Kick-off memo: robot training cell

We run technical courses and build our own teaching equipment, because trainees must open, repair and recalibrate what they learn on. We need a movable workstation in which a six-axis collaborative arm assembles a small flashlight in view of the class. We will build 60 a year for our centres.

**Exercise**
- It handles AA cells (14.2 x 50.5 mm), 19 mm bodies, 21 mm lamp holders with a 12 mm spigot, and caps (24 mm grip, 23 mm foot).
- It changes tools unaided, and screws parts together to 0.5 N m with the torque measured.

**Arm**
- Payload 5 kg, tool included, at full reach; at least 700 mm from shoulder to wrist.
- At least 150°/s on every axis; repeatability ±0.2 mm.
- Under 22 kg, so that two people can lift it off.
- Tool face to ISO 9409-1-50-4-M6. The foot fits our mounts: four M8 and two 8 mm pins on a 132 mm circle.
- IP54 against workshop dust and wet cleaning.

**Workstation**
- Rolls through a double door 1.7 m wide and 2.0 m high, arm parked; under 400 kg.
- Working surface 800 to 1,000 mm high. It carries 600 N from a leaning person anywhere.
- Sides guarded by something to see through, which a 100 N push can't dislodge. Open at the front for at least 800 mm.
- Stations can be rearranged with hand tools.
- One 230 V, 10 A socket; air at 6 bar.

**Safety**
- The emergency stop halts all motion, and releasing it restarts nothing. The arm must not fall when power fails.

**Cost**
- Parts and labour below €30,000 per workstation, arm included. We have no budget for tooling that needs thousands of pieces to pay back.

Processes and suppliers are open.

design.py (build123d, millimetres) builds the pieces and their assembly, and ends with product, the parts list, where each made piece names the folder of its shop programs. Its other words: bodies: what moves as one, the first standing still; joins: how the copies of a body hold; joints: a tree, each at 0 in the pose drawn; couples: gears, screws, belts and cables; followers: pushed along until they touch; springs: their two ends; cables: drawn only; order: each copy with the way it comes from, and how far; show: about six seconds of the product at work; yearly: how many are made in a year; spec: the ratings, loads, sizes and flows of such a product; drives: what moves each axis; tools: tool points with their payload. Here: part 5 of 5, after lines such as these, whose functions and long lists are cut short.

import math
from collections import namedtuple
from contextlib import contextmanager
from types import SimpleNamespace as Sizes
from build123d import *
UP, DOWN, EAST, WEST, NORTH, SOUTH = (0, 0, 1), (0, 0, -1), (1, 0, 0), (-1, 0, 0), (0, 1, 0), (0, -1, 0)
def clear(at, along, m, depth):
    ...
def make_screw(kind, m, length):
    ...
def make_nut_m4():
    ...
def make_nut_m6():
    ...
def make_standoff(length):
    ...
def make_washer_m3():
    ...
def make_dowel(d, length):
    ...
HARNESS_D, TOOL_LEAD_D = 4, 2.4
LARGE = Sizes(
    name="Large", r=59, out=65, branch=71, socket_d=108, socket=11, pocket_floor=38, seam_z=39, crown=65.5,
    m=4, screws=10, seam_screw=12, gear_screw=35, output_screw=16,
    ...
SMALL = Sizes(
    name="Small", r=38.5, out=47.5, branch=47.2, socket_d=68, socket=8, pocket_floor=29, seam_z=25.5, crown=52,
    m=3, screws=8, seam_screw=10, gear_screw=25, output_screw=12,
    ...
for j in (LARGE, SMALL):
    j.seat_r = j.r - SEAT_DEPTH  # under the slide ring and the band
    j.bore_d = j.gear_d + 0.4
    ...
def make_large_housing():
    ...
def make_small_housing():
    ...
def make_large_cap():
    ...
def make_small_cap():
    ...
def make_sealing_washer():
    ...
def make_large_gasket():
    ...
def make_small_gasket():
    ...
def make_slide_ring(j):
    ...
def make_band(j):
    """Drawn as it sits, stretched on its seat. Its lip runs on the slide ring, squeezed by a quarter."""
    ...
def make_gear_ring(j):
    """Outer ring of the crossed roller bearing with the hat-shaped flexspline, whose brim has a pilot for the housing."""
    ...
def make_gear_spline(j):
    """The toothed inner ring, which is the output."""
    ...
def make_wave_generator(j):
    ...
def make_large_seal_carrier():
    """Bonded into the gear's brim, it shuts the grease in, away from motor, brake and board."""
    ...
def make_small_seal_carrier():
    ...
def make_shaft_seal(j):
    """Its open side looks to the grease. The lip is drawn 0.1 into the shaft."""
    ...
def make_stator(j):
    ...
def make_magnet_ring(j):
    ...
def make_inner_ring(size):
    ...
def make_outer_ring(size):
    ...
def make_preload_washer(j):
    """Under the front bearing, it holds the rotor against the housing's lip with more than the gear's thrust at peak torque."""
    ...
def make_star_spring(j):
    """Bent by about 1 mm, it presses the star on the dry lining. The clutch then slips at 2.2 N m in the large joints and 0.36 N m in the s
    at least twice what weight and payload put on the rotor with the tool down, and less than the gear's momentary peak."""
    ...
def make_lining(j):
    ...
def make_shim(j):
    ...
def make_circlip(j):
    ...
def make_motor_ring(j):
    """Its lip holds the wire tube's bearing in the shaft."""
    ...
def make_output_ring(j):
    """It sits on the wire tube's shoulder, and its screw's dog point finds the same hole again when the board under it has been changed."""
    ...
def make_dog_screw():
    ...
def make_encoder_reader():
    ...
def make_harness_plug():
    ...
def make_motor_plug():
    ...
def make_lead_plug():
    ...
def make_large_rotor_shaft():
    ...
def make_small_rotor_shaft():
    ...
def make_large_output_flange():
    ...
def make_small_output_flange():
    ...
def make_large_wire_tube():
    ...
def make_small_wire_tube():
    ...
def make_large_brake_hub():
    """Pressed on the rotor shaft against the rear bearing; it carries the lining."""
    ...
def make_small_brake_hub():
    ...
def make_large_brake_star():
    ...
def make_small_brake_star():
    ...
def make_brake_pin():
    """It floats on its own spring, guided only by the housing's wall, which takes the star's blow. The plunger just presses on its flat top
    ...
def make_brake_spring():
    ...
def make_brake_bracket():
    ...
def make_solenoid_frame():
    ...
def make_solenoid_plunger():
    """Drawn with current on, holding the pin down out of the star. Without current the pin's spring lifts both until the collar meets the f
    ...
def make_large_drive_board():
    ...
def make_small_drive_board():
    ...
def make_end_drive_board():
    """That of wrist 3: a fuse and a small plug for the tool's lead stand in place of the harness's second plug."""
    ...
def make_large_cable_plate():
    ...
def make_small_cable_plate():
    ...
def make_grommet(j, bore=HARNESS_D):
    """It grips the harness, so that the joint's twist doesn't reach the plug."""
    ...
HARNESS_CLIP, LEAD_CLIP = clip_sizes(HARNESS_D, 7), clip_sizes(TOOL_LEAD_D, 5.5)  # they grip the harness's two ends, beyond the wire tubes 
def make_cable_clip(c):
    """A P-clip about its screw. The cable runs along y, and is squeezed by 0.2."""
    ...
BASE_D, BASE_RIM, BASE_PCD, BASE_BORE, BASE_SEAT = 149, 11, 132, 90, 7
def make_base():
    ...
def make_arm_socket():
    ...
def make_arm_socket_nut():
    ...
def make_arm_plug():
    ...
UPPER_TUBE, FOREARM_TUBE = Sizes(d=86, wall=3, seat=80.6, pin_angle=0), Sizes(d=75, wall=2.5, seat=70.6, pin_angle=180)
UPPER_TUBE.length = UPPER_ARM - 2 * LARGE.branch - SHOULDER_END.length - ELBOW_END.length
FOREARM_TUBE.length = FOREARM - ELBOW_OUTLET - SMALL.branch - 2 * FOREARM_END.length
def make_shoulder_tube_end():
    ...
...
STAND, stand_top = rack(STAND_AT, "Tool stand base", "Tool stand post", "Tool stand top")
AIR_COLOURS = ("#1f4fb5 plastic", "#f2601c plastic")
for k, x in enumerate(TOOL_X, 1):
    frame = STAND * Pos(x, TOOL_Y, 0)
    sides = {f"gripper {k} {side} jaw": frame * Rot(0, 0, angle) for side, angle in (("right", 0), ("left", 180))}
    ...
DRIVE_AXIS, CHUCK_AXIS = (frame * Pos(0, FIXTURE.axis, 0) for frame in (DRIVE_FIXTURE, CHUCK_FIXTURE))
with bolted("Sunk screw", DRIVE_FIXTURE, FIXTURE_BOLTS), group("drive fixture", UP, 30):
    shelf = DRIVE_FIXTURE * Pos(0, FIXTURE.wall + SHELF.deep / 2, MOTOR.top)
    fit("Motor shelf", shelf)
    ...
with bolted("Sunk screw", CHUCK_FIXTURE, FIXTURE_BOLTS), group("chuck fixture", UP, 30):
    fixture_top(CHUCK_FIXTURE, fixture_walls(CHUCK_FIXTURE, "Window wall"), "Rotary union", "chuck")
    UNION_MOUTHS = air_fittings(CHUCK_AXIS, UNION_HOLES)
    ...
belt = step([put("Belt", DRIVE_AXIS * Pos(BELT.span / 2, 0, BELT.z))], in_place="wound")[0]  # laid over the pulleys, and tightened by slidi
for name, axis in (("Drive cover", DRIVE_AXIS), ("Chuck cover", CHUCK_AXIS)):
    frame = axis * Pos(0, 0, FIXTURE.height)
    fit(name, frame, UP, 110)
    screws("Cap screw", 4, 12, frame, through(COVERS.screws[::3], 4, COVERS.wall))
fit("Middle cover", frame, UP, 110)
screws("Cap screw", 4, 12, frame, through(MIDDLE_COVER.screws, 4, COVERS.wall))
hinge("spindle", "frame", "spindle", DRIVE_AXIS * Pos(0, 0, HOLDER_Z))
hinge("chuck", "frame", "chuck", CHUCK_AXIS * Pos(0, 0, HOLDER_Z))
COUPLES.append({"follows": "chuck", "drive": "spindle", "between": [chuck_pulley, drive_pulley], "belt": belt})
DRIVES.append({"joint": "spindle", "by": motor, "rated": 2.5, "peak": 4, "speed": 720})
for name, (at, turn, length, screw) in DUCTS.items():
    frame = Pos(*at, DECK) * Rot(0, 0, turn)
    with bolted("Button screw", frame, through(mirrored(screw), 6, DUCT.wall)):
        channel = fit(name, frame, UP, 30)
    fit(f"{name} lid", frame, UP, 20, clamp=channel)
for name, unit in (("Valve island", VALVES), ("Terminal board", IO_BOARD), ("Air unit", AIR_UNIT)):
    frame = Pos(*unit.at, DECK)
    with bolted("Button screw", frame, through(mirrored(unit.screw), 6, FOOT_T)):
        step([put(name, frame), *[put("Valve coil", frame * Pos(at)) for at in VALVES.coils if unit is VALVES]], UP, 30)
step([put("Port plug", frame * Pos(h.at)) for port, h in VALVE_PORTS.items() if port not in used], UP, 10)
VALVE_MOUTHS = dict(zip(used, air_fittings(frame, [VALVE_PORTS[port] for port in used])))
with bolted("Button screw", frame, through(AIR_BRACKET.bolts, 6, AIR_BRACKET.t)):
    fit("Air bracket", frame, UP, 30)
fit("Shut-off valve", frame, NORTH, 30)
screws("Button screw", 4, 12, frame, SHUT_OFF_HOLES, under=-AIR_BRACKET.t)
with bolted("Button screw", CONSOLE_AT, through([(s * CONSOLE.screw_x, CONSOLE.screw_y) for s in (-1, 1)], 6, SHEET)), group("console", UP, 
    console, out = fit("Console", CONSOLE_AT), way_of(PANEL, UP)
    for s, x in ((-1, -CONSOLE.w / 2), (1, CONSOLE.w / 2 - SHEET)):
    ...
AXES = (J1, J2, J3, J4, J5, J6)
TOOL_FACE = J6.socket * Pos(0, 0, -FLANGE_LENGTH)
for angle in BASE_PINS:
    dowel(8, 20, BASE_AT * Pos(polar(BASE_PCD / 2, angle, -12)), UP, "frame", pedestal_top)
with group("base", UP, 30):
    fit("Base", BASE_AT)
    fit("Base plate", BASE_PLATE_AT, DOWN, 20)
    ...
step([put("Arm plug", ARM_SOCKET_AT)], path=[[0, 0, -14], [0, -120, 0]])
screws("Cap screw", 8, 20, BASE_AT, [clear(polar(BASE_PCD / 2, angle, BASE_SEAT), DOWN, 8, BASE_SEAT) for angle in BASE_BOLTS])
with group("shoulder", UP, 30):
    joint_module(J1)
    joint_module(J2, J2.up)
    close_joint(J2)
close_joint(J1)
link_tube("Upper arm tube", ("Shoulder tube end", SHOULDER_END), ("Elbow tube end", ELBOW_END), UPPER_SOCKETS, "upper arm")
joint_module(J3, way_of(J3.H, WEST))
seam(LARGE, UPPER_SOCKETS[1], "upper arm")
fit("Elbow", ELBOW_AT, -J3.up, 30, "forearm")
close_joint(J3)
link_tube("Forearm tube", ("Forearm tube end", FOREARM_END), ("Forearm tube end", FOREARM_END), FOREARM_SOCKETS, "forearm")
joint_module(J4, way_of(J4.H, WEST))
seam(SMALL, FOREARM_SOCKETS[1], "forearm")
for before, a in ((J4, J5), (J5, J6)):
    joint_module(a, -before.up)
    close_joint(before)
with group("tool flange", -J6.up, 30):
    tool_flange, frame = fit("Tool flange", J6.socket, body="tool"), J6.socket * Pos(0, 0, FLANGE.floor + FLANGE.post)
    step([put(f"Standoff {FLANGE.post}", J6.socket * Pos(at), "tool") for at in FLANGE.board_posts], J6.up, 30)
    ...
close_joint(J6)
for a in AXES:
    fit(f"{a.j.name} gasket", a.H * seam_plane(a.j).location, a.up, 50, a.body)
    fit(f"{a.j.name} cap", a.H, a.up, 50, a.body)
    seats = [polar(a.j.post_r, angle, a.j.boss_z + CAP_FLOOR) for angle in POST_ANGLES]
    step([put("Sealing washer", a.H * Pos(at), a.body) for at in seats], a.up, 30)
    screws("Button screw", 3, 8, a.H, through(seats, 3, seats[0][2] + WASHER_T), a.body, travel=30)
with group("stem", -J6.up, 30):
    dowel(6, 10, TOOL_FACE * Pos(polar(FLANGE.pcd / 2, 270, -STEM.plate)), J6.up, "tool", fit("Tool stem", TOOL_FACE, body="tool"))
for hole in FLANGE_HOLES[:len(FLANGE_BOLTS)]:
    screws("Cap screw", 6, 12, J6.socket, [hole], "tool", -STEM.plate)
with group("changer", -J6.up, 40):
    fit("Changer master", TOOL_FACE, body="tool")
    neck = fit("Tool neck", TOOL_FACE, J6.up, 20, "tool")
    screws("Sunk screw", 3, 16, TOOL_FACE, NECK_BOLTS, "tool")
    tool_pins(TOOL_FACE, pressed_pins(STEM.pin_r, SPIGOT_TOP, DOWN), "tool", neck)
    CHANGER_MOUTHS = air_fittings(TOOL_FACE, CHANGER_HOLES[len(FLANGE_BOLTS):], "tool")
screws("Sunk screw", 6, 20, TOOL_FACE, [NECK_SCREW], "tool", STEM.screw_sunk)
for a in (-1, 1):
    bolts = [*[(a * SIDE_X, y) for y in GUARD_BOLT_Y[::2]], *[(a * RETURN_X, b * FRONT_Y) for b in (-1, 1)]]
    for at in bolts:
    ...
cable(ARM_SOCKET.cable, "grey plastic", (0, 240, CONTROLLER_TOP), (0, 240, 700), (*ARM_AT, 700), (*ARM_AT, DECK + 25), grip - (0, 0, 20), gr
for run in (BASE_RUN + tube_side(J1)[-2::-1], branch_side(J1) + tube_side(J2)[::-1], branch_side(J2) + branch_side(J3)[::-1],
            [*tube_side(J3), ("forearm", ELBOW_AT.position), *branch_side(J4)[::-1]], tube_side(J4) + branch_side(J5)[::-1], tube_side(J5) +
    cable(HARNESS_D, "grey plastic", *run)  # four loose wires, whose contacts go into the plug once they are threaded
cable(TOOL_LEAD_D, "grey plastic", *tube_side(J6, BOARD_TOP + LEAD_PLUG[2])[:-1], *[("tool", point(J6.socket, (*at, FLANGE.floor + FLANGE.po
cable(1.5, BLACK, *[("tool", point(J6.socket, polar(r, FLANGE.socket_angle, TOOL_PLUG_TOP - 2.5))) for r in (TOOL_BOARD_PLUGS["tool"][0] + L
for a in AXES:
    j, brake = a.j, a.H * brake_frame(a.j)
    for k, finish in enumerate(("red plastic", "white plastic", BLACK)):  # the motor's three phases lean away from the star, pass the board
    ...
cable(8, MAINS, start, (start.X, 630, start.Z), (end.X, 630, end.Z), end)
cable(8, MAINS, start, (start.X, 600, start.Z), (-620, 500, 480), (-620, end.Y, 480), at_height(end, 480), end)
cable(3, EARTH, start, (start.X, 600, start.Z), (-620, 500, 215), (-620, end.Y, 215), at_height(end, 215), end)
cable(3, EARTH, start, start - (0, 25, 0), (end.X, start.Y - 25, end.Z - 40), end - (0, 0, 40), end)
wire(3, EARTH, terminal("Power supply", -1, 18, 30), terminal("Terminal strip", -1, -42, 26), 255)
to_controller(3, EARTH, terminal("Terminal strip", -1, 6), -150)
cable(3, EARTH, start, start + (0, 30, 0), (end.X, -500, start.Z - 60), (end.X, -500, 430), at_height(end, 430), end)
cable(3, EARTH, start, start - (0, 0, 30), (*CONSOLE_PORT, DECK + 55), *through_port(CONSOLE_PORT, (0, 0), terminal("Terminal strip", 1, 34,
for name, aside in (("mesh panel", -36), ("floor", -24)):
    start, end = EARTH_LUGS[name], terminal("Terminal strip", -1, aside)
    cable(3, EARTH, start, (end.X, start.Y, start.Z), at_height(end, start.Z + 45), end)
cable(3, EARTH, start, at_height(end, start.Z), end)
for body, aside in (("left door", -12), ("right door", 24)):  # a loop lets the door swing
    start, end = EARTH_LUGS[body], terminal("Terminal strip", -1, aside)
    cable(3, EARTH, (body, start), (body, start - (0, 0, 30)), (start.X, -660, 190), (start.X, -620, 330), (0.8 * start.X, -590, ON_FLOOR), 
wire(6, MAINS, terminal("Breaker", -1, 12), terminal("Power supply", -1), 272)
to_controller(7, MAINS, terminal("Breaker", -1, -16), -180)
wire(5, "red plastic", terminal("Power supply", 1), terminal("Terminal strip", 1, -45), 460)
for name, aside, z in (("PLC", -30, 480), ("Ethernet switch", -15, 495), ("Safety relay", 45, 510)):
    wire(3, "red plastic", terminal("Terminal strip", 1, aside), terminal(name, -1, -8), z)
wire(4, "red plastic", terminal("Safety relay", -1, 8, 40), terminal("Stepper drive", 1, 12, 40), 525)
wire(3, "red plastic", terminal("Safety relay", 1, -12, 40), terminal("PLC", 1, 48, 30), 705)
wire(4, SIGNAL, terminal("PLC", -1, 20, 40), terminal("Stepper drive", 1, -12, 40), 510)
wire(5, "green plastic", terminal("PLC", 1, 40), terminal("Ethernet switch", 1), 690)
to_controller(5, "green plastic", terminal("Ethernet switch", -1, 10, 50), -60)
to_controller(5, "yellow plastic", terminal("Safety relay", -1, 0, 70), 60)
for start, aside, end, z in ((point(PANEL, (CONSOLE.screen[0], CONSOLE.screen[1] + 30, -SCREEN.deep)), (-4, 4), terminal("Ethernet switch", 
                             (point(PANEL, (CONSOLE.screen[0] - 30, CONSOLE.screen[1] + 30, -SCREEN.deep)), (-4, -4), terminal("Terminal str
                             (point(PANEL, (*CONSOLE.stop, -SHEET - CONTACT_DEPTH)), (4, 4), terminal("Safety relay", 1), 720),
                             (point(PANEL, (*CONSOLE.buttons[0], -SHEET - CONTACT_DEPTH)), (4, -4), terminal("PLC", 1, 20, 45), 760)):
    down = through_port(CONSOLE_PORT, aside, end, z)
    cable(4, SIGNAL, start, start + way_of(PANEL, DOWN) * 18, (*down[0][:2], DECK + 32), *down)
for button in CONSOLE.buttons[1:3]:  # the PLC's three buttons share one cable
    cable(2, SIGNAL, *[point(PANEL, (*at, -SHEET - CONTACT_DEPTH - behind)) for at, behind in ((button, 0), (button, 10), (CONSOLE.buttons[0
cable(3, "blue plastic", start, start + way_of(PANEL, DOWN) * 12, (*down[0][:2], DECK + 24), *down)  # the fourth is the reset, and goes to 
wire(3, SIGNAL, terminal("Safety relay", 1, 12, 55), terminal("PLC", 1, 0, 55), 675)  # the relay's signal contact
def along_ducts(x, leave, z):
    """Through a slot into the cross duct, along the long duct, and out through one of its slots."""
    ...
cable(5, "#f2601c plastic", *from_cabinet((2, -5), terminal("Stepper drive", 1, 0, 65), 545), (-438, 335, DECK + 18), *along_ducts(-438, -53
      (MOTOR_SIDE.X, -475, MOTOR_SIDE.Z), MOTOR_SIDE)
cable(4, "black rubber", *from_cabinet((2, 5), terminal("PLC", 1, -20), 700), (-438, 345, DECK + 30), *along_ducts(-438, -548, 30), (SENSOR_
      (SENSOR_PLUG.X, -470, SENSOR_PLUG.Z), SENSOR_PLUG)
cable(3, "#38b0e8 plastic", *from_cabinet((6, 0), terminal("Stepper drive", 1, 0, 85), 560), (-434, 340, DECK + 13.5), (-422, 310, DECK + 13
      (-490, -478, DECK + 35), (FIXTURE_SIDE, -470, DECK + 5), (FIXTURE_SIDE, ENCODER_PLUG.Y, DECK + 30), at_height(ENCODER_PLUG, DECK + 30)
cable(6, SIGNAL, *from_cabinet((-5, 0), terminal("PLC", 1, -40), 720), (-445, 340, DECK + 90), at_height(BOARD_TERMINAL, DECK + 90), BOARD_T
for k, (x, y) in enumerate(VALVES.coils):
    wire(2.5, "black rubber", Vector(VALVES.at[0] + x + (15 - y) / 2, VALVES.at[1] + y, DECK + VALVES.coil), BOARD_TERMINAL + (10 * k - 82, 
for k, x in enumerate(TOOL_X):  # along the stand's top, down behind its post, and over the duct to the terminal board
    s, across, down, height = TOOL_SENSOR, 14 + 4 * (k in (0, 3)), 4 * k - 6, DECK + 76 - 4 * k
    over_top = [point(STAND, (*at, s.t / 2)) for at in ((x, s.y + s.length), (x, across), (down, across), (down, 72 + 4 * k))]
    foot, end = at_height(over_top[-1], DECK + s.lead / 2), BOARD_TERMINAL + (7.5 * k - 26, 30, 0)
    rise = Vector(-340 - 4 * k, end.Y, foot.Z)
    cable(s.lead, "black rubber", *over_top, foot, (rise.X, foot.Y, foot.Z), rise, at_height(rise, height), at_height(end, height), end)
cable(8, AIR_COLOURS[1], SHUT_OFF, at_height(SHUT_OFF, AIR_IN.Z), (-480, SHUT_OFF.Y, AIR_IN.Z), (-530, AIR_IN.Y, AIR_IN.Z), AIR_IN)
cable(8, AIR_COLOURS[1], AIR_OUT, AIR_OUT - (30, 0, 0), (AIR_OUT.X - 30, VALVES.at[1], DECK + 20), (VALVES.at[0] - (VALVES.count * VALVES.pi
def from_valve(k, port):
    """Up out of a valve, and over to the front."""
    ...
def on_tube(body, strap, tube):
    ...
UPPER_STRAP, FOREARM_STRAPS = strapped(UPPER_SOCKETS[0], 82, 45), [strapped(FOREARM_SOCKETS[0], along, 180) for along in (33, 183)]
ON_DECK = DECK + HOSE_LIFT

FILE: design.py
HOSE_RUN = [  # the middle of the three hoses to the tool changer, the side on which the third lies, and their way where they are held
    ("frame", (-60, -180, ON_DECK), UP, SOUTH),  # from the clip, 950 mm lie loose as far as the first strap, so that the base can turn
    ("frame", (-60, -270, ON_DECK), UP, SOUTH), ("frame", (30, -360, ON_DECK), UP, EAST), ("frame", (120, -270, ON_DECK), UP, NORTH), ("frame", (118, -160, ON_DECK), UP, NORTH),
    ("frame", (105, -55, 985), SOUTH), ("frame", (100, -22, 1067), SOUTH), ("shoulder link", (75, -9, 1145), SOUTH), ("upper arm", (95, -7, 1226), SOUTH),
    on_tube("upper arm", UPPER_STRAP, UPPER_TUBE),
    ("upper arm", (80, 22, 1338), WEST), ("upper arm", (51, 28, 1383), WEST), ("upper arm", (34, 42, 1440), WEST), ("upper arm", (10, 75, 1490), WEST), ("forearm", (-35, 65, 1540), WEST), ("forearm", (-36, 0, 1554), WEST),
    *[on_tube("forearm", strap, FOREARM_TUBE) for strap in FOREARM_STRAPS],
    ("forearm", (-28, -272, 1500), WEST), ("forearm", (0, -325, 1464), WEST), ("wrist 1 link", (70, -372, 1438), SOUTH),
    *[("wrist 2 link", at, SOUTH) for at in ((140, -392, 1430), (205, -440, 1445), (232, -470, 1495), (206, -478, 1545), (150, -482, 1572), (90, -484, 1572), (44, -484, 1532), (50, -482, 1460))],
    ("wrist 2 link", (158, -597, 1421), UP), ("wrist 2 link", (178, -611, 1388), SOUTH, DOWN),  # past the last tie, a free service loop lets wrist 3 wind the hoses a whole turn round the stem, either way
]
HOSE_TAIL = Sizes(out=22, back=(56, -90, 32))  # from each fitting of the changer to where its hose comes back from the service loop
HOSE_POINTS = [Vector(row[1]) for row in HOSE_RUN]
HOSE_WAYS = [Vector(row[3]) if row[3:] else ((HOSE_POINTS[k + 1] - at).normalized() + (at - HOSE_POINTS[k - 1]).normalized()).normalized() for k, (row, at) in enumerate(zip(HOSE_RUN, HOSE_POINTS))]
HOSE_FRAMES = [Plane(at, x_dir=Vector(row[2]).cross(way), z_dir=way).location for row, at, way in zip(HOSE_RUN, HOSE_POINTS, HOSE_WAYS)]
HOSE_TIES = (10, 18, 22, 24, 26, 27, 28)  # they only bundle the hoses; the straps hold them to the arm
for (valve, port), finish in zip(CHUCK_AIR, AIR_COLOURS):
    fitting, z, leave, slot = UNION_MOUTHS[port].position, 23.5 + 11.5 * port, -196 + 16 * port, -566 + 16 * port
    cable(HOSE_D, finish, *from_valve(valve, port), (slot, 320, DECK + z), *along_ducts(slot, leave, z), (-400, leave, DECK + z), (-250, -320 + 6 * port, DECK + z), (fitting.X + 30, fitting.Y + 6 * port, DECK + z + 20),
          fitting + (36 - 6 * port, 0, 0), fitting)
for k, (valve, port) in enumerate(CHANGER_AIR):  # the gripper opens and shuts; the changer lets go
    beside = [(row[0], point(frame, HOSE_SEATS[k])) for row, frame in zip(HOSE_RUN, HOSE_FRAMES)]
    clip, mouth, out, (aside, above) = beside[0][1], CHANGER_MOUTHS[k].position, way_of(CHANGER_MOUTHS[k], UP), HOSE_SEATS[k]
    z, slot, (start, rise, front) = 23.5 + 11.5 * port, 388 + 16 * k, from_valve(valve, port)
    cable(HOSE_D, AIR_COLOURS[port], start, rise, (rise[0] + VALVES.pitch, slot, rise[2]), (-430, slot, DECK + z), (4 * aside - 292, slot, DECK + z), (4 * aside - 135, -60, DECK + 14 + above), clip + (0, 50, 0), clip)
    tail = mouth + out * HOSE_TAIL.out + HOSE_TAIL.back
    CABLES[-1]["through"] += [[body, xyz(at), xyz(way)] for (body, at), way in zip(beside[1:], HOSE_WAYS[1:])] + [["tool", xyz(tail), xyz((mouth - beside[-1][1]).normalized())], ["tool", xyz(mouth), xyz(-out)]]
with bolted("Button screw", HOSE_FRAMES[0], [clear((HOSE_CLIP.screw, HOSE_CLIP.t - HOSE_LIFT, 0), SOUTH, 6, HOSE_CLIP.t)]):
    fit("Hose clip", HOSE_FRAMES[0], UP, 20)
for name, link, straps in (("Upper arm", "Upper arm tube-1", [UPPER_STRAP]), ("Forearm", "Forearm tube-1", FOREARM_STRAPS)):
    step([put(f"{name} strap", strap, name.lower(), tie=link) for strap in straps], in_place="tied")
for k in HOSE_TIES:
    step([put("Hose tie", HOSE_FRAMES[k], HOSE_RUN[k][0])], in_place="tied")


def moved(angles, **more):
    return {**{a.name: angle for a, angle in zip(AXES, angles)}, **more}


def chuck_jaws(stroke):
    return {f"chuck jaw {k}": stroke for k in (1, 2, 3)}


SHOW = [
    {"move": moved((-40.9, -5, -14.2, -7.2, 0, 0)), "seconds": 0.7},
    {"move": moved((-40.9, -6.4, -1.9, 3.8, 0, -90), **chuck_jaws(CHUCK.stroke)), "seconds": 0.6},
    {"move": {"wrist 3": 135, "spindle": 720}, "seconds": 2, "steady": True},
    {"move": moved((-40.9, -5, -14.2, -7.2, 0, 135), **chuck_jaws(0)), "seconds": 0.5},
    {"move": moved((67.2, -17, 20, 41.1, -10.5, 90)), "seconds": 1.1},
    {"move": moved((164.5, -0.9, 5.3, 16.4, 0, 0)), "seconds": 1},
    {"move": moved((164.5, 3.3, 16, 31.4, 0, 0)), "seconds": 0.5},
    {"move": moved((164.5, -1.7, -2.9, 7.4, 0, 0)), "seconds": 0.4},
    {"move": moved((0, 0, 0, 0, 0, 0)), "seconds": 1.4},
]


def copies(name, piece):
    return [place * piece for place in PLACES[name]]


if __name__ == "__main__":
    assembly = Compound(children=[
        *copies("Cross member", make_cross_member()),  # Cross member
        *copies("Mullion", make_mullion()),  # Mullion
        *copies("Lower side rail", make_lower_side_rail()),  # Lower side rail
        *copies("Upper side rail", make_upper_side_rail()),  # Upper side rail
        *copies("Corner post", make_corner_post()),  # Corner post
        *copies("Front rail", make_front_rail()),  # Front rail
        *copies("Hammer nut", make_hammer_nut()),  # Hammer nut
        *copies("Sprung hammer nut", make_hammer_nut()),  # Sprung hammer nut
        *copies("Nut spring", make_nut_spring()),  # Nut spring
        *copies("Floor", make_floor()),  # Floor
        *copies("Toothed lock washer M4", make_toothed_lock_washer(4)),  # Toothed lock washer M4
        *copies("Earth lug M4", make_earth_lug(4)),  # Earth lug M4
        *copies("Nut M4", make_nut_m4()),  # Nut M4
        *copies("Toothed lock washer M6", make_toothed_lock_washer(6)),  # Toothed lock washer M6
        *copies("Earth lug M6", make_earth_lug(6)),  # Earth lug M6
        *copies("Mains inlet", make_mains_inlet()),  # Mains inlet
        *copies("Inlet nut", make_inlet_nut()),  # Inlet nut
        *copies("Castor plate", make_castor_plate()),  # Castor plate
        *copies("Castor top", make_castor_top()),  # Castor top
        *copies("Castor body", make_castor_body()),  # Castor body
        *copies("Castor wheel", make_castor_wheel()),  # Castor wheel
        *copies("Castor adjuster", make_castor_adjuster()),  # Castor adjuster
        *copies("Castor foot", make_castor_foot()),  # Castor foot
        *copies("Controller", make_controller()),  # Controller
        *copies("Mesh panel", make_mesh_panel()),  # Mesh panel
        *copies("DIN rail", make_din_rail()),  # DIN rail
        *copies("Breaker", make_breaker()),  # Breaker
        *copies("Power supply", make_power_supply()),  # Power supply
        *copies("Stepper drive", make_stepper_drive()),  # Stepper drive
        *copies("Terminal strip", make_terminal_strip()),  # Terminal strip
        *copies("PLC", make_plc()),  # PLC
        *copies("Safety relay", make_safety_relay()),  # Safety relay
        *copies("Ethernet switch", make_ethernet_switch()),  # Ethernet switch
        *copies("Door stop bar", make_door_stop_bar()),  # Door stop bar
        *copies("Washer M3", make_washer_m3()),  # Washer M3
        *copies("Standoff 25", make_standoff(25)),  # Standoff 25
        *copies("Door magnet", make_door_magnet()),  # Door magnet
        *copies("Console plank", make_console_plank()),  # Console plank
        *copies("Cable bush", make_cable_bush()),  # Cable bush
        *copies("Deck plank", make_deck_plank()),  # Deck plank
        *copies("Arm plank", make_arm_plank()),  # Arm plank
        *copies("Valve plank", make_valve_plank()),  # Valve plank
        *copies("Deck end strip", make_deck_end_strip()),  # Deck end strip
        *copies("Side panel", make_side_panel()),  # Side panel
        *copies("Rear panel", make_rear_panel()),  # Rear panel
        *copies("Supply panel", make_supply_panel()),  # Supply panel
        *copies("Main switch", make_main_switch()),  # Main switch
        *copies("Main switch block", make_main_switch_block()),  # Main switch block
        *copies("Left door", make_left_door()),  # Left door
        *copies("Earth stud", make_earth_stud()),  # Earth stud
        *copies("Nut M6", make_nut_m6()),  # Nut M6
        *copies("Hinge post leaf", make_hinge_post_leaf()),  # Hinge post leaf
        *copies("Hinge door leaf", make_hinge_door_leaf()),  # Hinge door leaf
        *copies("Latch body", make_latch_body()),  # Latch body
        *copies("Latch barrel", make_latch_barrel()),  # Latch barrel
        *copies("Latch cam", make_latch_cam()),  # Latch cam
        *copies("Right door", make_right_door()),  # Right door
        *copies("Pedestal base", make_pedestal_base()),  # Pedestal base
        *copies("Pedestal post", make_pedestal_post()),  # Pedestal post
        *copies("Pedestal top", make_pedestal_top()),  # Pedestal top
        *copies("Short rack base", make_short_rack_base()),  # Short rack base
        *copies("Short rack post", make_short_rack_post()),  # Short rack post
        *copies("Short rack top", make_short_rack_top()),  # Short rack top
        *copies("Long rack base", make_long_rack_base()),  # Long rack base
        *copies("Long rack post", make_long_rack_post()),  # Long rack post
        *copies("Long rack top", make_long_rack_top()),  # Long rack top
        *copies("Rack post", make_rack_post()),  # Rack post
        *copies("Table base", make_table_base()),  # Table base
        *copies("Chute table top", make_chute_table_top()),  # Chute table top
        *copies("Chute wedge", make_chute_wedge()),  # Chute wedge
        *copies("Chute", make_chute()),  # Chute
        *copies("Cell", make_cell()),  # Cell
        *copies("Round table top", make_round_table_top()),  # Round table top
        *copies("Lamp holder", make_lamp_holder()),  # Lamp holder
        *copies("Tool stand base", make_tool_stand_base()),  # Tool stand base
        *copies("Tool stand post", make_tool_stand_post()),  # Tool stand post
        *copies("Tool stand top", make_tool_stand_top()),  # Tool stand top
        *copies("Locating pin", make_locating_pin()),  # Locating pin
        *copies("Tool sensor", make_tool_sensor()),  # Tool sensor
        *copies("Gripper body", make_gripper_body()),  # Gripper body
        *copies("Gripper jaw", make_gripper_jaw()),  # Gripper jaw
        *copies("Cell finger", make_cell_finger()),  # Cell finger
        *copies("Tool hanger", make_tool_hanger()),  # Tool hanger
        *copies("Tool plate", make_tool_plate()),  # Tool plate
        *copies("Air fitting", make_air_fitting()),  # Air fitting
        *copies("Finger", make_finger()),  # Finger
        *copies("Finger pad", make_finger_pad()),  # Finger pad
        *copies("Motor shelf", make_motor_shelf()),  # Motor shelf
        *copies("Shelf gusset", make_shelf_gusset()),  # Shelf gusset
        *copies("Spindle motor", make_spindle_motor()),  # Spindle motor
        *copies("Spindle motor shaft", make_spindle_motor_shaft()),  # Spindle motor shaft
        *copies("Coupling", make_coupling()),  # Coupling
        *copies("Torque sensor", make_torque_sensor()),  # Torque sensor
        *copies("Torque sensor shaft", make_torque_sensor_shaft()),  # Torque sensor shaft
        *copies("Drive wall", make_drive_wall()),  # Drive wall
        *copies("Fixture base", make_fixture_base()),  # Fixture base
        *copies("Window wall", make_window_wall()),  # Window wall
        *copies("Fixture top", make_fixture_top()),  # Fixture top
        *copies("Bearing unit case", make_bearing_unit_case()),  # Bearing unit case
        *copies("Bearing unit sleeve", make_bearing_unit_sleeve()),  # Bearing unit sleeve
        *copies("Drive shaft", make_drive_shaft()),  # Drive shaft
        *copies("Pulley", make_pulley()),  # Pulley
        *copies("Hand wheel", make_hand_wheel()),  # Hand wheel
        *copies("Rotary union case", make_rotary_union_case()),  # Rotary union case
        *copies("Rotary union sleeve", make_rotary_union_sleeve()),  # Rotary union sleeve
        *copies("Chuck body", make_chuck_body()),  # Chuck body
        *copies("Chuck slide", make_chuck_slide()),  # Chuck slide
        *copies("Chuck jaw", make_chuck_jaw()),  # Chuck jaw
        *copies("Chuck shaft", make_chuck_shaft()),  # Chuck shaft
        *copies("Belt", make_belt()),  # Belt
        *copies("Drive cover", make_drive_cover()),  # Drive cover
        *copies("Chuck cover", make_chuck_cover()),  # Chuck cover
        *copies("Middle cover", make_middle_cover()),  # Middle cover
        *copies("Long duct", make_long_duct()),  # Long duct
        *copies("Long duct lid", make_long_duct_lid()),  # Long duct lid
        *copies("Cross duct", make_cross_duct()),  # Cross duct
        *copies("Cross duct lid", make_cross_duct_lid()),  # Cross duct lid
        *copies("Valve duct", make_valve_duct()),  # Valve duct
        *copies("Valve duct lid", make_valve_duct_lid()),  # Valve duct lid
        *copies("Front duct", make_front_duct()),  # Front duct
        *copies("Front duct lid", make_front_duct_lid()),  # Front duct lid
        *copies("Valve island", make_valve_island()),  # Valve island
        *copies("Valve coil", make_valve_coil()),  # Valve coil
        *copies("Port plug", make_port_plug()),  # Port plug
        *copies("Terminal board", make_terminal_board()),  # Terminal board
        *copies("Air unit", make_air_unit()),  # Air unit
        *copies("Air bracket", make_air_bracket()),  # Air bracket
        *copies("Shut-off valve", make_shut_off_valve()),  # Shut-off valve
        *copies("Console", make_console()),  # Console
        *copies("Console cheek", make_console_cheek()),  # Console cheek
        *copies("Screen case", make_screen_case()),  # Screen case
        *copies("Screen glass", make_screen_glass()),  # Screen glass
        *copies("Screen clamp", make_screen_clamp()),  # Screen clamp
        *copies("Stop collar", make_stop_collar()),  # Stop collar
        *copies("Stop head", make_stop_head()),  # Stop head
        *copies("Legend holder", make_legend_holder()),  # Legend holder
        *copies("Legend card", make_legend_card()),  # Legend card
        *copies("Button", make_button()),  # Button
        *copies("Contact block", make_contact_block()),  # Contact block
        *copies("Dowel 8x20", make_dowel(8, 20)),  # Dowel 8x20
        *copies("Base", make_base()),  # Base
        *copies("Base plate", make_base_plate()),  # Base plate
        *copies("Arm socket", make_arm_socket()),  # Arm socket
        *copies("Arm socket nut", make_arm_socket_nut()),  # Arm socket nut
        *copies("Harness clip", make_cable_clip(HARNESS_CLIP)),  # Harness clip
        *copies("Arm plug", make_arm_plug()),  # Arm plug
        *copies("Large housing", make_large_housing()),  # Large housing

        *copies("Large stator", make_stator(LARGE)),  # Large stator
        *copies("Large preload washer", make_preload_washer(LARGE)),  # Large preload washer
        *copies("Large rotor shaft", make_large_rotor_shaft()),  # Large rotor shaft
        *copies("Large brake hub", make_large_brake_hub()),  # Large brake hub
        *copies("Large brake lining", make_lining(LARGE)),  # Large brake lining
        *copies("Large magnet ring", make_magnet_ring(LARGE)),  # Large magnet ring
        *copies("Bearing 6806 inner ring", make_inner_ring(LARGE.rear)),  # Bearing 6806 inner ring
        *copies("Bearing 6806 outer ring", make_outer_ring(LARGE.rear)),  # Bearing 6806 outer ring
        *copies("Bearing 6703 inner ring", make_inner_ring(LARGE.steady)),  # Bearing 6703 inner ring
        *copies("Bearing 6703 outer ring", make_outer_ring(LARGE.steady)),  # Bearing 6703 outer ring
        *copies("Large wave generator", make_wave_generator(LARGE)),  # Large wave generator
        *copies("Large flexspline", make_gear_ring(LARGE)),  # Large flexspline
        *copies("Large circular spline", make_gear_spline(LARGE)),  # Large circular spline
        *copies("Large seal carrier", make_large_seal_carrier()),  # Large seal carrier
        *copies("Large shaft seal", make_shaft_seal(LARGE)),  # Large shaft seal
        *copies("Large output flange", make_large_output_flange()),  # Large output flange
        *copies("Large wire tube", make_large_wire_tube()),  # Large wire tube
        *copies("Bearing 6805 inner ring", make_inner_ring(LARGE.front)),  # Bearing 6805 inner ring
        *copies("Bearing 6805 outer ring", make_outer_ring(LARGE.front)),  # Bearing 6805 outer ring
        *copies("Large brake star", make_large_brake_star()),  # Large brake star
        *copies("Large star spring", make_star_spring(LARGE)),  # Large star spring
        *copies("Large shim", make_shim(LARGE)),  # Large shim
        *copies("Large circlip", make_circlip(LARGE)),  # Large circlip
        *copies("Large motor ring", make_motor_ring(LARGE)),  # Large motor ring
        *copies("Brake bracket", make_brake_bracket()),  # Brake bracket
        *copies("Solenoid frame", make_solenoid_frame()),  # Solenoid frame
        *copies("Solenoid plunger", make_solenoid_plunger()),  # Solenoid plunger
        *copies("Brake pin", make_brake_pin()),  # Brake pin
        *copies("Brake spring", make_brake_spring()),  # Brake spring
        *copies("Standoff 15", make_standoff(15)),  # Standoff 15
        *copies("Large drive board", make_large_drive_board()),  # Large drive board
        *copies("Motor plug", make_motor_plug()),  # Motor plug
        *copies("Encoder reader", make_encoder_reader()),  # Encoder reader
        *copies("Harness plug", make_harness_plug()),  # Harness plug
        *copies("Lead plug", make_lead_plug()),  # Lead plug
        *copies("Large output ring", make_output_ring(LARGE)),  # Large output ring
        *copies("Dog screw", make_dog_screw()),  # Dog screw
        *copies("Standoff 12", make_standoff(12)),  # Standoff 12
        *copies("Large cable plate", make_large_cable_plate()),  # Large cable plate
        *copies("Large grommet", make_grommet(LARGE)),  # Large grommet
        *copies("Large slide ring", make_slide_ring(LARGE)),  # Large slide ring
        *copies("Large sealing band", make_band(LARGE)),  # Large sealing band
        *copies("Upper arm tube", make_upper_arm_tube()),  # Upper arm tube
        *copies("Shoulder tube end", make_shoulder_tube_end()),  # Shoulder tube end
        *copies("Elbow tube end", make_elbow_tube_end()),  # Elbow tube end
        *copies("Elbow", make_elbow()),  # Elbow
        *copies("Forearm tube", make_forearm_tube()),  # Forearm tube
        *copies("Forearm tube end", make_forearm_tube_end()),  # Forearm tube end
        *copies("Small slide ring", make_slide_ring(SMALL)),  # Small slide ring
        *copies("Small housing", make_small_housing()),  # Small housing
        *copies("Small stator", make_stator(SMALL)),  # Small stator
        *copies("Small preload washer", make_preload_washer(SMALL)),  # Small preload washer
        *copies("Small rotor shaft", make_small_rotor_shaft()),  # Small rotor shaft
        *copies("Small brake hub", make_small_brake_hub()),  # Small brake hub
        *copies("Small brake lining", make_lining(SMALL)),  # Small brake lining
        *copies("Small magnet ring", make_magnet_ring(SMALL)),  # Small magnet ring
        *copies("Bearing 6804 inner ring", make_inner_ring(SMALL.rear)),  # Bearing 6804 inner ring
        *copies("Bearing 6804 outer ring", make_outer_ring(SMALL.rear)),  # Bearing 6804 outer ring
        *copies("Bearing 6700 inner ring", make_inner_ring(SMALL.steady)),  # Bearing 6700 inner ring
        *copies("Bearing 6700 outer ring", make_outer_ring(SMALL.steady)),  # Bearing 6700 outer ring
        *copies("Small wave generator", make_wave_generator(SMALL)),  # Small wave generator
        *copies("Small flexspline", make_gear_ring(SMALL)),  # Small flexspline
        *copies("Small circular spline", make_gear_spline(SMALL)),  # Small circular spline
        *copies("Small seal carrier", make_small_seal_carrier()),  # Small seal carrier
        *copies("Small shaft seal", make_shaft_seal(SMALL)),  # Small shaft seal
        *copies("Small output flange", make_small_output_flange()),  # Small output flange
        *copies("Small wire tube", make_small_wire_tube()),  # Small wire tube
        *copies("Bearing 6802 inner ring", make_inner_ring(SMALL.front)),  # Bearing 6802 inner ring
        *copies("Bearing 6802 outer ring", make_outer_ring(SMALL.front)),  # Bearing 6802 outer ring
        *copies("Small brake star", make_small_brake_star()),  # Small brake star
        *copies("Small star spring", make_star_spring(SMALL)),  # Small star spring
        *copies("Small shim", make_shim(SMALL)),  # Small shim
        *copies("Small circlip", make_circlip(SMALL)),  # Small circlip
        *copies("Small motor ring", make_motor_ring(SMALL)),  # Small motor ring
        *copies("Small drive board", make_small_drive_board()),  # Small drive board
        *copies("Small output ring", make_output_ring(SMALL)),  # Small output ring
        *copies("Small cable plate", make_small_cable_plate()),  # Small cable plate
        *copies("Small grommet", make_grommet(SMALL)),  # Small grommet
        *copies("End drive board", make_end_drive_board()),  # End drive board
        *copies("End grommet", make_grommet(SMALL, TOOL_LEAD_D)),  # End grommet
        *copies("Lead clip", make_cable_clip(LEAD_CLIP)),  # Lead clip
        *copies("Standoff 6", make_standoff(6)),  # Standoff 6
        *copies("Small sealing band", make_band(SMALL)),  # Small sealing band
        *copies("Tool flange", make_tool_flange()),  # Tool flange
        *copies("Standoff 5", make_standoff(5)),  # Standoff 5
        *copies("Tool board", make_tool_board()),  # Tool board
        *copies("Tool socket", make_tool_socket()),  # Tool socket
        *copies("Large gasket", make_large_gasket()),  # Large gasket
        *copies("Large cap", make_large_cap()),  # Large cap
        *copies("Sealing washer", make_sealing_washer()),  # Sealing washer
        *copies("Small gasket", make_small_gasket()),  # Small gasket
        *copies("Small cap", make_small_cap()),  # Small cap
        *copies("Changer master", make_changer_master()),  # Changer master
        *copies("Tool neck", make_tool_neck()),  # Tool neck
        *copies("Tool stem", make_tool_stem()),  # Tool stem
        *copies("Dowel 6x10", make_dowel(6, 10)),  # Dowel 6x10
        *copies("Dowel 4x6", make_dowel(4, 6)),  # Dowel 4x6
        *copies("Dowel 4x10", make_dowel(4, 10)),  # Dowel 4x10
        *copies("Guard foot rail", make_guard_foot_rail()),  # Guard foot rail
        *copies("Guard corner post", make_guard_corner_post()),  # Guard corner post
        *copies("Guard foot return", make_guard_foot_return()),  # Guard foot return
        *copies("Guard end post", make_guard_end_post()),  # Guard end post
        *copies("Side pane", make_side_pane()),  # Side pane
        *copies("Side pane gasket", make_side_pane_gasket()),  # Side pane gasket
        *copies("Guard top rail", make_guard_top_rail()),  # Guard top rail
        *copies("Return pane", make_return_pane()),  # Return pane
        *copies("Return pane gasket", make_return_pane_gasket()),  # Return pane gasket
        *copies("Guard top return", make_guard_top_return()),  # Guard top return
        *copies("Post cap", make_post_cap()),  # Post cap
        *copies("Hose tie", make_hose_tie()),  # Hose tie
        *copies("Hose clip", make_hose_clip()),  # Hose clip
        *copies("Upper arm strap", make_hose_strap(UPPER_TUBE)),  # Upper arm strap
        *copies("Forearm strap", make_hose_strap(FOREARM_TUBE)),  # Forearm strap
        *copies("Button screw M3x5", make_screw("Button screw", 3, 5)),  # Button screw M3x5
        *copies("Button screw M3x6", make_screw("Button screw", 3, 6)),  # Button screw M3x6
        *copies("Button screw M3x8", make_screw("Button screw", 3, 8)),  # Button screw M3x8
        *copies("Button screw M4x8", make_screw("Button screw", 4, 8)),  # Button screw M4x8
        *copies("Button screw M4x12", make_screw("Button screw", 4, 12)),  # Button screw M4x12
        *copies("Button screw M6x12", make_screw("Button screw", 6, 12)),  # Button screw M6x12
        *copies("Button screw M6x16", make_screw("Button screw", 6, 16)),  # Button screw M6x16
        *copies("Button screw M8x20", make_screw("Button screw", 8, 20)),  # Button screw M8x20
        *copies("Cap screw M2x5", make_screw("Cap screw", 2, 5)),  # Cap screw M2x5
        *copies("Cap screw M3x8", make_screw("Cap screw", 3, 8)),  # Cap screw M3x8
        *copies("Cap screw M3x12", make_screw("Cap screw", 3, 12)),  # Cap screw M3x12
        *copies("Cap screw M3x16", make_screw("Cap screw", 3, 16)),  # Cap screw M3x16
        *copies("Cap screw M3x25", make_screw("Cap screw", 3, 25)),  # Cap screw M3x25
        *copies("Cap screw M4x12", make_screw("Cap screw", 4, 12)),  # Cap screw M4x12
        *copies("Cap screw M4x16", make_screw("Cap screw", 4, 16)),  # Cap screw M4x16
        *copies("Cap screw M4x35", make_screw("Cap screw", 4, 35)),  # Cap screw M4x35
        *copies("Cap screw M6x12", make_screw("Cap screw", 6, 12)),  # Cap screw M6x12
        *copies("Cap screw M6x35", make_screw("Cap screw", 6, 35)),  # Cap screw M6x35
        *copies("Cap screw M6x55", make_screw("Cap screw", 6, 55)),  # Cap screw M6x55
        *copies("Cap screw M8x20", make_screw("Cap screw", 8, 20)),  # Cap screw M8x20
        *copies("Set screw M4x4", make_screw("Set screw", 4, 4)),  # Set screw M4x4
        *copies("Set screw M5x10", make_screw("Set screw", 5, 10)),  # Set screw M5x10
        *copies("Set screw M6x16", make_screw("Set screw", 6, 16)),  # Set screw M6x16
        *copies("Sunk screw M3x8", make_screw("Sunk screw", 3, 8)),  # Sunk screw M3x8
        *copies("Sunk screw M3x10", make_screw("Sunk screw", 3, 10)),  # Sunk screw M3x10
        *copies("Sunk screw M3x16", make_screw("Sunk screw", 3, 16)),  # Sunk screw M3x16
        *copies("Sunk screw M4x12", make_screw("Sunk screw", 4, 12)),  # Sunk screw M4x12
        *copies("Sunk screw M4x16", make_screw("Sunk screw", 4, 16)),  # Sunk screw M4x16
        *copies("Sunk screw M4x20", make_screw("Sunk screw", 4, 20)),  # Sunk screw M4x20
        *copies("Sunk screw M5x20", make_screw("Sunk screw", 5, 20)),  # Sunk screw M5x20
        *copies("Sunk screw M6x16", make_screw("Sunk screw", 6, 16)),  # Sunk screw M6x16
        *copies("Sunk screw M6x20", make_screw("Sunk screw", 6, 20)),  # Sunk screw M6x20
        *copies("Sunk screw M8x25", make_screw("Sunk screw", 8, 25)),  # Sunk screw M8x25
        *copies("Sunk screw M8x30", make_screw("Sunk screw", 8, 30)),  # Sunk screw M8x30
    ])

product = {
    "name": "Collaborative robot training workstation",
    "yearly": 60,
    "pieces": PIECES,
    "bodies": BODIES,
    "joins": JOINS,
    "joints": JOINTS,
    "couples": COUPLES,
    "followers": FOLLOWERS,
    "springs": SPRINGS,
    "drives": DRIVES,
    "tools": [{"on": tool_flange, "at": xyz(TOOL_FACE.position), "payload_kg": 5}],

    # 230 V 10 A: inlet and main switch on the supply panel, breaker, then the controller and the 24 V supply. The supply panel is earthed from the inlet. Controller, 24 V supply,
    #   mesh panel, floor, frame, deck, console and both doors each have an earth wire from the terminals; the profiles are bare where they meet and in their threads,
    #   and the other panels are bonded by their screws and serrated nuts.
    # 48 V 12.5 A, controller: its cable (48 V, ground, RS-485, earth) plugs into the base. From there the harness (two PTFE wires of 1.5 mm2, and a thin twisted pair)
    #   runs from board to board, J1 to J6. On the last, a 1 A fuse feeds the thin lead (four wires of 0.25 mm2, 2 A plugs) to the tool board.
    #   A grommet grips it at the cap's end of each wire tube; under the base and in the tool flange a clip grips it, with a slack loop before the terminals.
    #   Each drive board feeds its motor (three leads; large joints 1.5 mm2, 11.5 A rated and limited to 17.5 A; small joints 0.75 mm2, 3.4 A rated and limited to 6.5 A),
    #   measures two of its phase currents, and carries both encoder readers.
    #   It feeds its 12 V brake solenoid (two blue leads; 3 W to pull in, 0.75 W to hold) through two switches in series: the processor's, and a watchdog's
    #   that opens when the controller's messages stop, even if the processor hangs or a falling arm keeps the 48 V up.
    #   12 V 0.6 A, tool board: the M8 socket.
    # 24 V 10 A, supply and fused terminals: PLC, Ethernet switch, touchscreen and safety relay; through the relay, the stepper drive (4 A) and the PLC's outputs to the valves.
    #   Stepper drive: spindle motor (orange) and its encoder (light blue). PLC: torque sensor (black), three buttons, the safety relay's signal contact, and by way of the terminal board the seven valve coils and four tool sensors.
    #   The stop button opens both channels of the safety relay, which cuts the stepper drive and the valves. By the yellow cable it has the controller brake the arm with its motors,
    #   and cut the 48 V and the messages 0.5 s later (stop category 1); the brakes then fall in. When the mains fails, it does the same from its stored charge. The signal contact makes the PLC drop all its commands.
    #   Releasing the stop restarts nothing: the relay closes only when the lower right button (reset, blue lead) is pressed and let go, and the cycle then needs the start button.
    # Air at 6 bar: shut-off valve, filter regulator, valve island, then a blue and an orange hose to the chuck, through the rotary union and its air tube,
    #   and two to the gripper, through the tool changer's self-sealing ports. A third releases the changer, which a spring keeps locked.
    #   The valves of chuck and gripper are shut in their middle position: without current no jaw moves, and no air flows while a tool is changed.
    #   Both ports of the two spare valves, and the release valve's port that is live at rest, have blanking plugs.
    "cables": CABLES,
    "order": ORDER,
    "show": SHOW,
    "spec": {
        "size": [None, None, HEIGHT],
        "grams": 330000,  # an estimate: the arm's 18.4 kg and the controller's 15 kg, with deck 90, frame and guards 85, sheet and panes 85, and units 35
        "mates": [[tool_flange, f"PCD {FLANGE.pcd}"], ["Base-1", f"PCD {BASE_PCD}"]],
        "volts": 230,
        "watts": 600,
        "flows": [{"of": "air", "bar": 6, "bore": 2, "in": xyz(point(mouth, (0, 0, -FITTING_HEIGHT))), "out": xyz(point(CHUCK_AXIS, port))} for mouth, port in zip(UNION_MOUTHS, CHUCK_PORTS)],
    },
}
